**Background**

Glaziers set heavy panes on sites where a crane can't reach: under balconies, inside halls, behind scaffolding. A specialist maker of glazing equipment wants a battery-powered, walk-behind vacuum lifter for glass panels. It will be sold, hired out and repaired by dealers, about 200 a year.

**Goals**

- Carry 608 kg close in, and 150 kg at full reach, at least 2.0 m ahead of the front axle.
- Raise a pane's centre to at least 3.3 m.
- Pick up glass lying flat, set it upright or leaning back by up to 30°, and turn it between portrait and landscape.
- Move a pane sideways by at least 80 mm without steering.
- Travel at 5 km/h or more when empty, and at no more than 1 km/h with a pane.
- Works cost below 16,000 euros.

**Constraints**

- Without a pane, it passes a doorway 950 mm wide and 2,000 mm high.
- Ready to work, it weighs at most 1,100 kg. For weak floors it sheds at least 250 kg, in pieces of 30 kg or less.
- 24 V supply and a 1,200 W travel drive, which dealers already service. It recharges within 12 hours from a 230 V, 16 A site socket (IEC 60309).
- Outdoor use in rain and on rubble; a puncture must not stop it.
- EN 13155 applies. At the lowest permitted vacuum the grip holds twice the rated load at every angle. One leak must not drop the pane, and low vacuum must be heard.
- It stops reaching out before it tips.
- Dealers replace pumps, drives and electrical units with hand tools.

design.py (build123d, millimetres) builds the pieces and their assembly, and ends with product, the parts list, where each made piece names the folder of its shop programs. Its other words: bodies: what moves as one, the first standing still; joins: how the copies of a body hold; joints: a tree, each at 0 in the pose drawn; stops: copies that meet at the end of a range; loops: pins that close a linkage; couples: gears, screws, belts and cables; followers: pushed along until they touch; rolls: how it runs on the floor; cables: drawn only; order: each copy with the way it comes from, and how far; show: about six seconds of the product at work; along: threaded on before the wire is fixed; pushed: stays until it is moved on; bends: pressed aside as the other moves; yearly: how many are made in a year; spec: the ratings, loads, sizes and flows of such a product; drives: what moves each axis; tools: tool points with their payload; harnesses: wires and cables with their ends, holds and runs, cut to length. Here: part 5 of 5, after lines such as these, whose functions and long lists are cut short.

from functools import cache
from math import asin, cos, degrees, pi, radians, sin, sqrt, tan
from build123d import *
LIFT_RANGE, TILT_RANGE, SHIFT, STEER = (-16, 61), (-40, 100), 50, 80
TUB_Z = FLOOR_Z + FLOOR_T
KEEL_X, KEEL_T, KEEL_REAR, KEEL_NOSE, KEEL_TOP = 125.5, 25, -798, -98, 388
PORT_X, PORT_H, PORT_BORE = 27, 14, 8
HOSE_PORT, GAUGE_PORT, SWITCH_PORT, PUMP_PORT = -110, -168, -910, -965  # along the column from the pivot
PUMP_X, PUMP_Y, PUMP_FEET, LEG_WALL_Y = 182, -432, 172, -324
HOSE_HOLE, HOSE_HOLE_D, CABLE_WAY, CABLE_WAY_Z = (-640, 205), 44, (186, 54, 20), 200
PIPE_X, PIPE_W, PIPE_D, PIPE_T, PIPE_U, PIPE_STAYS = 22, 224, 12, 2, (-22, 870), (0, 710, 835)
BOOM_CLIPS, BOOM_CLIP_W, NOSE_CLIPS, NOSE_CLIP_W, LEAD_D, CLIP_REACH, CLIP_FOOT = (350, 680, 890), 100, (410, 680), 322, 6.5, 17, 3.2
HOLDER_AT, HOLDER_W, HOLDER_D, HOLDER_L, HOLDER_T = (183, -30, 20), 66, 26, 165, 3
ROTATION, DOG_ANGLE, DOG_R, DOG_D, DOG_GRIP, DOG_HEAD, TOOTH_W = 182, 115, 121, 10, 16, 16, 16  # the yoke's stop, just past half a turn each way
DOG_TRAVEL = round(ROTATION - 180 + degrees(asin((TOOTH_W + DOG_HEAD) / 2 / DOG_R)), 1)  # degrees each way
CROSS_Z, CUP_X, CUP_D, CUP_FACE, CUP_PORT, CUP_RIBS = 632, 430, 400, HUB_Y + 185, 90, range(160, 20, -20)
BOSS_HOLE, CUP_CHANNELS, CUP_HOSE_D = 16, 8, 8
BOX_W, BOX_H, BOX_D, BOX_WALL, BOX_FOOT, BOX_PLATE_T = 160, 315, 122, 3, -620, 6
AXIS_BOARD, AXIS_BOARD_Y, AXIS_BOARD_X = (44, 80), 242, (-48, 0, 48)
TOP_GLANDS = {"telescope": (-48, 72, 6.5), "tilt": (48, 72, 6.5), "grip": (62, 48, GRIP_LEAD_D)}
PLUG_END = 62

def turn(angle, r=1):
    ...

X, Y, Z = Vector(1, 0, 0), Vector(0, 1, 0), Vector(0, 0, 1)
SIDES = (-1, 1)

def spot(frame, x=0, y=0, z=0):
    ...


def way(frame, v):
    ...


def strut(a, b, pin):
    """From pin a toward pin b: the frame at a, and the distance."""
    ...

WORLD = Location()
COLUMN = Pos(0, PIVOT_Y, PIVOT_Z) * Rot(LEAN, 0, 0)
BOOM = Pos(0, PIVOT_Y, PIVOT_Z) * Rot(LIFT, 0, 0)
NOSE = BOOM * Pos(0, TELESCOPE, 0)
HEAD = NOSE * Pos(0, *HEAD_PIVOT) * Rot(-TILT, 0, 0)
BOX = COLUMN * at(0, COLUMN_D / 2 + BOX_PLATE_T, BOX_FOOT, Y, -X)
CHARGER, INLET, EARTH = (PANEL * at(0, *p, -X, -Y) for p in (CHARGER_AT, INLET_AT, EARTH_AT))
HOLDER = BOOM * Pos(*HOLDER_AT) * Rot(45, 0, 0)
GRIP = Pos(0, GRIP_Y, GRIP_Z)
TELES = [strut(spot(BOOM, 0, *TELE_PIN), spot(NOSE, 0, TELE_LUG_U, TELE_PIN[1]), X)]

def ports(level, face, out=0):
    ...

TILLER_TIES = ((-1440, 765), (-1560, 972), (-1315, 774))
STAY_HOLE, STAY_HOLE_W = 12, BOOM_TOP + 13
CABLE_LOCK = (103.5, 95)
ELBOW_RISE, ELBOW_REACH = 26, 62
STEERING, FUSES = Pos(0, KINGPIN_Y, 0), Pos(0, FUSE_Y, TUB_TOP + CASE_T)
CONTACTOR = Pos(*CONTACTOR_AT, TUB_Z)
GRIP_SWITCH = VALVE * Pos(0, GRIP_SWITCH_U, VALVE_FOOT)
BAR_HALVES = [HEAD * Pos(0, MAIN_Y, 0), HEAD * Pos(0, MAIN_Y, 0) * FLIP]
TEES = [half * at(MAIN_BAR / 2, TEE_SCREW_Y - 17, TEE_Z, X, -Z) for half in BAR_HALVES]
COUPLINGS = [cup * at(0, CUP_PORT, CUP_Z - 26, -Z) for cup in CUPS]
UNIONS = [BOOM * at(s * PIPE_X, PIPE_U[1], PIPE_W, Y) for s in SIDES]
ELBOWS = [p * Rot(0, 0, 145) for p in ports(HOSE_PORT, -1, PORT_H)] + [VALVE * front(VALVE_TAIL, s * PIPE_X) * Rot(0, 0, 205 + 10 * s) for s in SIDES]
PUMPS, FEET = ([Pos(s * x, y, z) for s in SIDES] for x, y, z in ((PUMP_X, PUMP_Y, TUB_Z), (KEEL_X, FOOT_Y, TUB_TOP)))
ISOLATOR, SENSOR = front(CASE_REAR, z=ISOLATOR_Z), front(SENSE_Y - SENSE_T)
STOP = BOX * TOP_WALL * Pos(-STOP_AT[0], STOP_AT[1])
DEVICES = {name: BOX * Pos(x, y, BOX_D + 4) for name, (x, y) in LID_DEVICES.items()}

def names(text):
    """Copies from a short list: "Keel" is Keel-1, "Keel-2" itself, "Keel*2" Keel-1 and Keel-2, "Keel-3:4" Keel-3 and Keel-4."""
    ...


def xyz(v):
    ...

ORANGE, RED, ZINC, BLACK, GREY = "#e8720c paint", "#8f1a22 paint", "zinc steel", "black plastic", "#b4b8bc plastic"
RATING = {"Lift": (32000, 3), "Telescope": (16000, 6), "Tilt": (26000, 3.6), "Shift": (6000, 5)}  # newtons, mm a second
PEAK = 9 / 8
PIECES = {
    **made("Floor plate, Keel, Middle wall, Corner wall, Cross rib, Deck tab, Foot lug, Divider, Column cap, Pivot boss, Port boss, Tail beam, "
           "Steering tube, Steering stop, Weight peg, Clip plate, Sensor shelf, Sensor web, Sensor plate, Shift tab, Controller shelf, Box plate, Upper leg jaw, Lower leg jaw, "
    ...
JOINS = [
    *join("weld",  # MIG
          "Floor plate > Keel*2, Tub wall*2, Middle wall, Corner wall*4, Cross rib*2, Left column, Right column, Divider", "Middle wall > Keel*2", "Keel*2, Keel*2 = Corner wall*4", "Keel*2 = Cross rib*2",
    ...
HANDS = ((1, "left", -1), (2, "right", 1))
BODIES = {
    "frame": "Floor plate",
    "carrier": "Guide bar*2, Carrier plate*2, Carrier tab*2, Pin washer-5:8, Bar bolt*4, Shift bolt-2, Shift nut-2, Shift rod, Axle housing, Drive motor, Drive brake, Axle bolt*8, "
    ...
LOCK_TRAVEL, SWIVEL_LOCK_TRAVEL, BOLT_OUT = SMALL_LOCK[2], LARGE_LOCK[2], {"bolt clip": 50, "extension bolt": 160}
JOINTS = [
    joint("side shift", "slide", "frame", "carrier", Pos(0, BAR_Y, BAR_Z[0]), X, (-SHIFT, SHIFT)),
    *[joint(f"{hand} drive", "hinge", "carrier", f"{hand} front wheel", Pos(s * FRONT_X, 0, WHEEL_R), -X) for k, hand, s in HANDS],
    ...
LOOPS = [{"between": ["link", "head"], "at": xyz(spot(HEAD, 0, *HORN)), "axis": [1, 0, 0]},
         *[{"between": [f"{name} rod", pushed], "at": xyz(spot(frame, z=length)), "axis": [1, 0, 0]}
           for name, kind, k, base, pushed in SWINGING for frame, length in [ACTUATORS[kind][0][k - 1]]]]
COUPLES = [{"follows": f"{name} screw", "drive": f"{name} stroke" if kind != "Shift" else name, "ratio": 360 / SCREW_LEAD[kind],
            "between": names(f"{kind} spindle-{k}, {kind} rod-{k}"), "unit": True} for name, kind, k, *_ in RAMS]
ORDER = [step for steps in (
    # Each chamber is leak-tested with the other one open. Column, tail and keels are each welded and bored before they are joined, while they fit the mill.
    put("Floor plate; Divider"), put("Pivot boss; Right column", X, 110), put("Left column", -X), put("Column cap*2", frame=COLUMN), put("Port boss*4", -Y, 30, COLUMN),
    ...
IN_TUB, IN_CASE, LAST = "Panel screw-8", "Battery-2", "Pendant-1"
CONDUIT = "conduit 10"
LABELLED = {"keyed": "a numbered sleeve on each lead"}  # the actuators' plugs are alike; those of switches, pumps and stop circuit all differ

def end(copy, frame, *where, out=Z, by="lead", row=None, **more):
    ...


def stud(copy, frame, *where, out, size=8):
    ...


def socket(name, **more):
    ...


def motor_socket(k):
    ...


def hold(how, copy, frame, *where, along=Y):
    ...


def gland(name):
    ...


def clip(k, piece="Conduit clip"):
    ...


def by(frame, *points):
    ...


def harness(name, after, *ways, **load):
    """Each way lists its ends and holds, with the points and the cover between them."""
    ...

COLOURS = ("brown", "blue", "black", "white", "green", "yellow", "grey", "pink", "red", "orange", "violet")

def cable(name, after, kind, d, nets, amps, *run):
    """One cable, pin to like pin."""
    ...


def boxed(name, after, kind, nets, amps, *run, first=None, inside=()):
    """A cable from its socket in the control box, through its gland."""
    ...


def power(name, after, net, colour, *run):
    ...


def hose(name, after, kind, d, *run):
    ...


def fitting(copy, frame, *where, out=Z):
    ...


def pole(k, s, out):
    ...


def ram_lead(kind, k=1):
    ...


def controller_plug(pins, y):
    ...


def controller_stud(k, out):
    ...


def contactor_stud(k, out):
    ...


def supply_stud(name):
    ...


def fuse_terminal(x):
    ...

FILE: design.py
def one_side(k, hand, s):
    """Lift actuator, switches, pump and vacuum circuit of one side."""
    net, colour, tee = hand[0].upper() + "_", ("blue PU", "red PU")[k - 1], (f"Hose tee-{3 - k}", TEES[2 - k])
    near, far = (3, 2) if s < 0 else (1, 4)  # the two cups of a circuit lie on a diagonal
    coupling = lambda n: fitting(f"Cup coupling-{n}", COUPLINGS[n - 1], 0, 0, 62)
    elbow = lambda n: fitting(f"Hose elbow-{n}", ELBOWS[n - 1], ELBOW_REACH, 0, ELBOW_RISE, out=X)
    return [
        boxed(f"lift {hand}", LAST, "6x1 flex cable", f"{net}MA +5V {net}MB {net}HALLA GND {net}HALLB", 8,
              by(WORLD, (s * 56, -715, 465), (s * 60, -640, 440), (s * 45, -570, 500), (s * 22, -565, 620), (s * 70, -575, 690)), ram_lead("Lift", k)),
        boxed(f"imbalance {hand}", IN_CASE, "2x0.34 cable", f"+5V {net}EVEN", 0.1, by(WORLD, (s * 24, -755, 440), (s * 80, -715, 345), (s * 122, -660, 310)),
              end(f"Imbalance switch-{k}", FEET[k - 1], 0, -22, 30, out=-Y)),
        boxed(f"vacuum {hand}", IN_TUB, "3x0.5 cable", f"{net}VAC {net}LEAK {net}HELD", 0.1, by(WORLD, (s * 40, -745, 400), (s * 38, -700, 305), (s * 32, -695, 268)),
              end(f"Vacuum switch-{k}", ports(SWITCH_PORT, 1, PORT_H)[k - 1], 0, 0, 36)),
        boxed(f"pump {hand}", IN_TUB, "2x0.75 cable", f"GND {net}PUMP", 3,
              by(WORLD, (s * 22, -720, 410), (s * 50, -683, 280), (s * 75, -650, 222), (s * KEEL_X, -634, 216), (s * PUMP_X - 12, -570, 205)),
              end(f"Vacuum pump-{k}", PUMPS[k - 1], -15, -70, 45, out=-Y)),
        hose(f"pump hose {hand}", IN_TUB, "black PU", 8, fitting(f"Vacuum pump-{k}", PUMPS[k - 1], 22, -76, HOSE_HOLE[1] - TUB_Z, out=-Y),
             by(WORLD, (s * PUMP_X + 15, -580, 200), (s * KEEL_X, -640, 199), (s * 55, -645, 203)), fitting(f"Check valve-{k}", ports(PUMP_PORT, 1, PORT_H)[k - 1], 0, 0, 54)),
        hose(f"boom hose {hand}", LAST, "black rubber", 13, elbow(k),
             by(WORLD, (s * 25 - 150, -1220, 1040), (s * 25 - 195, -1265, 1125), (s * 25 - 150, -1305, 1205)), elbow(k + 2)),
        hose(f"cup hose {near}", LAST, colour, CUP_HOSE_D, fitting(*tee, -22, 0, 12, out=-X), by(BAR_HALVES[0], (s * 25 - 20, -45, s * 340), (-170, -90, s * 600), (-390, -50, s * 720)), coupling(near)),
        hose(f"cup hose {far}", LAST, colour, CUP_HOSE_D, fitting(*tee, 22, 0, 12, out=X),
             by(BAR_HALVES[0], (s * 55, 5, 0)), clip(k, "Hose clip"),
             by(BAR_HALVES[0], (60 + s * 70, -45, -s * 400), (250 + s * 60, -80, -s * 590), (400, -50, -s * 715)), coupling(far))]


SUPPLY_FORK, LID_FORK = {"at": [0, -655, 170], "along": [0, 1, 0]}, {"at": xyz(spot(BOX, 20, 165, 68)), "along": xyz(way(BOX, Y))}
LATE = {"after": IN_CASE}  # led up through the case's floor as the case goes on, and bolted on once the batteries are in
CONDUIT_END = {"at": xyz(spot(BOX, TOP_GLANDS["tilt"][0], BOX_H + 35, TOP_GLANDS["tilt"][1])), "along": xyz(way(BOX, Y))}
LID_LOADS = {"lamp": ("Warning lamp", "LAMP"), "buzzer": ("Buzzer", "ALARM"), "meter": ("Battery meter", "AUX")}
AXES, KEYS = ("TELE", "SHIFT", "TILT"), ("LIFT_OUT", "LIFT_IN", "TELE_KEY", "TELE_IN", "SHIFT_OUT", "SHIFT_IN", "TILT_KEY", "TILT_IN")
PENDANT_NETS = ("+5V", *KEYS, "RUN", "COIL")
TILT_STRIP = {"by": "strip", "at": xyz(spot(BOX, TOP_GLANDS["tilt"][0], BOX_H - 14, TOP_GLANDS["tilt"][1])), "along": xyz(way(BOX, Y))}
TILT_CORES = (("MA", "e1.1", 1, "brown", 8), ("MB", "e1.2", 1, "blue", 8), ("+5V", "e4.1", 0.2, "black", 0.1), ("ZONE", "e4.2", 0.2, "white", 0.1))
HARNESSES = [
    power("battery link", IN_CASE, "MID", "red", pole(1, 1, X), pole(2, -1, X)),
    power("battery plus", IN_CASE, "BATTERY", "red", pole(2, 1, X), by(WORLD, (24, -383, 486)), stud("Isolator", ISOLATOR, 12, 0, -38, out=Y)),
    power("isolator", IN_CASE, "MAIN", "red", stud("Isolator", ISOLATOR, -12, 0, -38, out=-Y), by(WORLD, (-6, -402, 350), (0, -394, 315)), stud("Fuse block", FUSES, 0, -12, 24, out=-Y, size=6)),
    power("drive plus", IN_CASE, "DRIVE", "red", stud("Fuse block", FUSES, 12, 28, 24, out=Y, size=6), by(WORLD, (14, -278, 335), (12, -285, 410), (4, -240, 445)), controller_stud(1, -Y)),
    power("drive minus", IN_CASE, "GND", "black", pole(1, -1, (1, 0.5, 0)), by(WORLD, (-10, -335, 485), (-4, -290, 455), (-4, -240, 445)), controller_stud(0, -Y)),
    *[power(f"phase {phase}", IN_TUB, phase, "black", controller_stud(4 - k, X), by(WORLD, (125 + 20 * k, -103, 434)),
            end("Drive motor", WORLD, 14, 20 * k - 58, 424, out=X)) for k, phase in enumerate("WVU")],
    cable("brake and encoder", IN_TUB, "6x0.34 screened flex cable", 6.5, "BRAKE+ BRAKE- HALL+ HALL- HALLA HALLB", 1, controller_plug(6, 10), by(WORLD, (-112, -100, 424)),
          end("Drive motor", WORLD, -18, -48, 423, out=-X)),
    cable("tiller", IN_TUB, "8x0.5 flex cable", 8, "KEY+ KEY POT+ POT POT- SLOW BELLY HORN", 0.5, end("Grip body", GRIP, 0, 70, 0, out=Y),
          by(WORLD, (0, -1552, 982), (0, -1500, 875), (0, -1440, 785)), hold("tie", "Tiller tie-3", WORLD, 8, TILLER_TIES[2][0], TILLER_TIES[2][1] + 11, along=(3, 4, 0)),
          CONDUIT, by(WORLD, (70, -1230, 790), (85, -1110, 790), (68, -1000, 725)), clip(6),
          by(WORLD, (62, -915, 545), (62, -820, 360), (64, -750, 275), (60, -660, 165), (-30, -420, 160), (-60, -245, 200), (-66, -210, 300)),
          controller_plug(8, -18)),
    harness("supply", IN_TUB, (supply_stud("supply"), gland("supply")), (supply_stud("minus"), gland("supply")),
            (gland("supply"), by(WORLD, (4, -755, 280), (2, -715, 185)), SUPPLY_FORK), (SUPPLY_FORK, by(WORLD, (-40, -600, 195)), contactor_stud(0, -Y)),
            (SUPPLY_FORK, by(WORLD, (0, -430, 190), (0, -272, 230), (-3, -263, 278), (-18, -264, 350), (-20, -300, 470), (-45, -325, 499)), pole(1, -1, Y) | LATE),
            wires=[["+24V", "e1.1", "e3.1", "16 mm2 silicone red", 46], ["GND", "e2.1", "e4.1", "16 mm2 silicone black", 52]]),
    harness("contactor", IN_TUB, (contactor_stud(1, Y), by(WORLD, (-45, -400, 212), (-8, -290, 235), (-5, -275, 278)), stud("Fuse block", FUSES, -12, 28, 24, out=Y, size=6) | LATE),
            wires=[["FUSED", "e1.1", "e2.1", "16 mm2 silicone red", 46]]),
    boxed("coil", IN_TUB, "2x0.34 cable", "COIL GND", 0.4, by(WORLD, (-60, -750, 400), (-62, -735, 280), (-72, -690, 175), (-84, -610, 165)), end("Contactor", CONTACTOR, -14, -28, 20, out=-Y)),
    boxed("grip", LAST, "3x0.25 flex cable", "AUX GRIP EMPTY", 0.1, by(COLUMN, (-68, 125, -200), (-72, 75, -100)), clip(2, "Lead clip"), clip(1, "Lead clip"),
          by(BOOM, (-42, 54, 210), (-14, 42, 212), (0, 0, STAY_HOLE_W)), end("Grip switch", GRIP_SWITCH, 0, 10, 7.5, out=Y), inside=[(68, 185, 50), (66, 260, 52)]),
    boxed("feed", IN_CASE, "2x1.5 cable", "VAC CHARGE", 12,
          by(WORLD, (-12, -750, 275), (-10, -712, 190), (-15, -600, 160), (12, -420, 165), (14, -300, 205), (6, -271, 278), (0, -290, 335), (-15, -335, 350)), fuse_terminal(-19)),
    harness("charge link", IN_CASE, (stud("Isolator", ISOLATOR, 12, 0, -38, out=-Y), fuse_terminal(19)), wires=[["BATTERY", "e1.1", "e2.1", "2.5 mm2 flex red", 12]]),
    boxed("enable", IN_TUB, "3x0.34 cable", "RUN GND FAST", 0.5, by(WORLD, (0, -715, 290), (-8, -640, 175), (-45, -420, 155), (-75, -245, 195), (-74, -222, 300)), controller_plug(4, -40)),
    boxed("overload", IN_TUB, "2x0.5 cable", "+5V SAFE", 0.1, by(WORLD, (66, -780, 460), (76, -845, 455), (74, -900, 548)), clip(7),
          CONDUIT, by(WORLD, (68, -965, 740), (85, -1070, 850), (95, -1210, 882)), end("Overload switch", SENSOR, 44, 880, 15, out=X)),
    boxed("charger", IN_TUB, "2x1.5 cable", "CHARGE GND", 12, by(COLUMN, (-75, 108, -700), (-110, 102, -640)), end("Charger", CHARGER, 38, -75, 24, out=-Y)),
    cable("mains", IN_TUB, "2x0.75 mains cable", 6, "L N", 2, end("Mains inlet", INLET, -19, 0, 26, out=-X), by(CHARGER, (-88, -95, 24)), end("Charger", CHARGER, -46, -50, 22, out=-X)),
    harness("earth", IN_TUB, (end("Mains inlet", INLET, -19, -18, 12, out=-X), end("Earth screw", EARTH, 0, 0, 0.5, out=-Y, by="ring M4", row=Z)),
            wires=[["PE", "e1.1", "e2.1", "1.5 mm2 flex green-yellow"]]),
    boxed("shift", IN_TUB, "2x1 cable", "MA MB", 5, by(WORLD, (0, -690, 290), (20, -610, 200), (70, -420, 175), (75, -245, 195), (104, -185, 228)), ram_lead("Shift"),
          first=motor_socket(2), inside=[(0, 245, 78), (0, 120, 88)]),
    boxed("telescope", LAST, "2x1 flex cable", "MA MB", 8, by(COLUMN, (85, 150, -200), (75, 115, -110), (25, 125, -65)), hold("by", "Telescope housing", TELES[0][0], 0, *CABLE_LOCK, along=Z),
          by(BOOM, (0, 370, -68), (0, 400, -42)), ram_lead("Telescope"), first=motor_socket(1)),
    # The second loop, behind the nose, is the slack for the hand extension
    harness("tilt", LAST, (motor_socket(3), TILT_STRIP, gland("tilt"), CONDUIT_END, CONDUIT, by(COLUMN, (-75, 130, -190), (-90, 50, -40)), by(BOOM, (-85, 130, 95)), clip(1),
                           CONDUIT, clip(2), CONDUIT, clip(3), CONDUIT, by(BOOM, (-120, 1060, 110), (-190, 980, 130), (-200, 700, 150), (-150, 530, 230), (-80, 590, 315)), clip(4),
                           CONDUIT, clip(5), by(NOSE, (-78, 735, 345), (-50, 755, 385), (-5, 700, 397)), ram_lead("Tilt")), (socket("zone"), TILT_STRIP),
            cables=[{"kind": "2x1 + 2x0.2 flex cable", "d": LEAD_D, "from": "e2", "to": "e3",
                     "cores": [[net, str(k), str(k), f"{colour} {size} mm2", amps] for k, (net, pin, size, colour, amps) in enumerate(TILT_CORES, 1)]}],
            wires=[[net, pin, f"e2.{k}", f"{size} mm2 flex {colour}", amps] for k, (net, pin, size, colour, amps) in enumerate(TILT_CORES, 1)]),
    # Both of the lid's harnesses lie in a loop, so that the lid can be set down beside the box
    harness("pendant", LAST, (socket("pendant"), "sleeve", by(BOX, (-24, 165, 68), (-35, 125, 92), (-60, 160, 100), (-55, 225, 85), (-30, 270, 72)),
                              end("Pendant socket", DEVICES["pendant"], 0, 0, -16, out=-Z)),
            wires=[[net, f"e1.{k}", f"e2.{k}", f"0.25 mm2 flex {colour}", 0.1 if net in KEYS else 0.4] for k, (net, colour) in enumerate(zip(PENDANT_NETS, COLOURS), 1)]),
    *[harness(f"axis {k}", IN_TUB, (socket(f"axis {k}"), by(BOX, (x, 190, 58)), {"board": f"Axis board-{k}", "ref": "J1", **LABELLED}),
              wires=[[net, f"e1.{pin}", f"e2.{pin}", f"{1 if pin in (1, 3) else 0.25} mm2 flex {colour}", 8 if pin in (1, 3) else 0.1] for pin, (net, colour) in enumerate(
                  zip(("GND", "RUN", f"{axis}_24V>+24V", f"{axis}_OUT>OUT", f"{axis}_IN>IN", "SAFE"), ("black", "orange", "red", "white", "green", "yellow")), 1)])
      for k, (axis, x) in enumerate(zip(AXES, AXIS_BOARD_X), 1)],
    harness("stop", IN_TUB, (socket("stop"), by(BOX, (14, 205, 72)), end("Stop button", STOP, 0, 0, -40, out=-Z, by="ferrule", row=X, pitch=8)),
            wires=[[net, f"e1.{k}", f"e2.{k}", "0.5 mm2 orange", 0.7] for k, net in enumerate(("STOP", "RUN"), 1)]),
    harness("lid", LAST, (socket("lid"), "sleeve", by(BOX, (42, 168, 62), (60, 130, 100), (38, 95, 108), (20, 120, 76)), LID_FORK),
            *[(LID_FORK, end(piece, DEVICES[name], 0, 0, -24, out=-Z, by="ferrule", row=X, pitch=8)) for name, (piece, net) in LID_LOADS.items()],
            wires=[wire for k, (piece, net) in enumerate(LID_LOADS.values(), 1)
                   for wire in ([net, f"e1.{k}", f"e{k + 1}.1", "0.25 mm2 flex red", 0.1], ["GND", f"e1.{k + 3}", f"e{k + 1}.2", "0.25 mm2 flex black", 0.1])]),
    *[each_one for hand in HANDS for each_one in one_side(*hand)],
]


def coil(body, core, length, turns, r, hand):
    return [(body, core, (*turn(hand * 90 * n - 90, r), length * n / (4 * turns)), Vector(*turn(hand * 90 * n, hand * r), length / (2 * pi * turns))) for n in range(4 * turns + 1)]

def drawn_cable(d, finish, stations):
    return {"d": d, "finish": finish, "through": [[body, xyz(spot(frame, *p)), xyz(way(frame, toward.normalized()))] for body, frame, p, toward in stations]}


def spiral_hose(k, colour, start, stop, turns, r=38):
    """Bought ready coiled and heat-set, 8 x 5; from its pipe on the boom to its tee on the yoke."""
    a, b, tee = spot(BOOM, *start), spot(BOOM, *stop), TEES[2 - k]
    (core, length), hand = strut(a, b, (b - a).cross(Z)), SIDES[k - 1]
    stations = [("boom", UNIONS[k - 1], (0, 0, 30), Z), ("boom", BOOM, (hand * 80, PIPE_U[1] + 76, PIPE_W), Vector(hand, 0.3, 0)),
                *coil("nose", core, length, turns, r, hand), ("yoke", tee, (0, -22, 12), Y)]
    return drawn_cable(8, colour, stations)


def pendant_lead(turns=40, r=16):
    """Comes coiled on the pendant, and pulls out to 4 m: to the tiller, or to the edge of a pane."""
    a, b = Vector(135, -815, 745), Vector(HOLDER_AT[0], -1205, 790)
    core, length = strut(a, b, (b - a).cross(Z))
    stations = [("frame", DEVICES["pendant"], (0, 0, PLUG_END), Z), ("frame", WORLD, (62, -712, 815), Vector(1, 0, -1)), *coil("frame", core, length, turns, r, 1),
                ("boom", HOLDER, (0, -HOLDER_L - 14, 13), Y)]
    return drawn_cable(5.5, GREY, stations)


SPIRAL_HOSES = [spiral_hose(1, "#1c2f6e plastic", (-135, 1130, 40), (-110, 1620, -70), 13), spiral_hose(2, "#a0202a plastic", (135, 1090, 190), (130, 1540, 195), 13)]


product = {
    "name": "Glazing robot, 608 kg vacuum lifter",
    "yearly": 200,
    "pieces": PIECES,
    "bodies": {body: names(text) for body, text in BODIES.items()},
    "joins": JOINS,
    "joints": JOINTS,
    "loops": LOOPS,
    "couples": COUPLES,
    "bends": [names("Bolt clip, Extension bolt")],
    "stops": [*[{"joint": "steering", "at": s * STEER, "between": names("Steering lug, Steering stop")} for s in SIDES],
              *[{"joint": f"{hand} leg", "at": a, "between": names(f"Leg sector-{k}, Tub wall-{k}")} for k, hand, s in HANDS for a in (0, 90)],
              *[{"joint": name, "at": a, "between": names("Stop dog, Lock tab")} for s in SIDES for name, a in (("rotation", s * ROTATION), ("stop dog", (1 + s) * DOG_TRAVEL))]],
    "followers": [{"joint": "stop dog", "between": names("Stop dog, Yoke disc"), "pushed": True}],
    "rolls": {"along": [0, 1, 0], "wheels": [["left drive", "Tyre-1"], ["right drive", "Tyre-2"], ["left rear wheel", "Tyre-3"], ["right rear wheel", "Tyre-4"]]},
    "drives": [
        *[{"joint": f"{hand} drive", "by": names(f"Drive motor, Half shaft-{k}"), "rated": 70, "peak": 250, "speed": 455, "brake": True} for k, hand, s in HANDS],
        # With the pads' friction, the rated load asks 14.5 kN of the telescope at the end of its stroke on a boom at 45 degrees, and 17 kN at the top with the extension out
        *[{"joint": name, "by": names(f"{kind} barrel, {kind} rod"), "rated": RATING[kind][0], "peak": RATING[kind][0] * peak, "speed": RATING[kind][1], "brake": True}
          for name, kind, peak in (("side shift", "Shift", 1), ("telescope", "Telescope", PEAK))],
        # Both actuators with the boom level, on an arm of 434. It falls to 214 at the top; the rated load asks 22 kN of each with the telescope out, 29 with all tubes out
        {"joint": "lift", "by": names("Lift barrel, Lift rod"), "rated": 27700, "peak": 31200, "speed": 0.4, "brake": True},
        # On an arm of 126, the least from -40 to 70 degrees. It falls to 50 at 100 degrees, where ZONE keeps the boom low and so the pane under the head
        {"joint": "tilt", "by": names("Tilt barrel, Tilt rod"), "rated": 3270, "peak": 3270, "speed": 1, "brake": True}],
    # 608 kg with the boom in, 150 kg with it fully out; between the two the overload switch stops the boom at about four fifths of the load that tips it
    "tools": [{"on": "Yoke hub-1", "at": xyz(spot(HEAD, y=CUP_FACE)), "payload_kg": 608}],
    "harnesses": HARNESSES,
    "cables": [*SPIRAL_HOSES, pendant_lead()],
    "order": ORDER,
    "show": [{"move": {"roll": 400, "lift": 6, "tilt": -8.5, "telescope": -200}, "seconds": 1.5},
             {"move": {"steering": 35}, "seconds": 0.6},
             {"move": {"steering": 0, "lift": 22, "tilt": 7.5, "telescope": 250}, "seconds": 1.5},
             {"move": {"swivel lock": SWIVEL_LOCK_TRAVEL, "rotation lock": LOCK_TRAVEL}, "seconds": 0.3},
             {"move": {"swivel": -20, "rotation": 45}, "seconds": 0.9},
             {"move": {"swivel": 0, "rotation": 90}, "seconds": 0.9},
             {"move": {"swivel lock": 0, "rotation lock": 0, "side shift": 45}, "seconds": 0.7},
             {"move": {"telescope": 400, "lift": 18, "tilt": 3.5}, "seconds": 1.2}],
    "spec": {"grams": 930000, "volts": 24, "watts": 1200, "mates": [["Port boss-1", "G1/4"], ["Rear hub-1", "PCD 100"]],
             "flows": [{"of": "air", "bar": -0.62, "in": xyz(spot(UNIONS[k - 1], z=28)), "out": xyz(spot(ELBOWS[k + 1], ELBOW_REACH - 2, 0, ELBOW_RISE)), "bore": 5}
                       for k, hand, s in HANDS]},
}
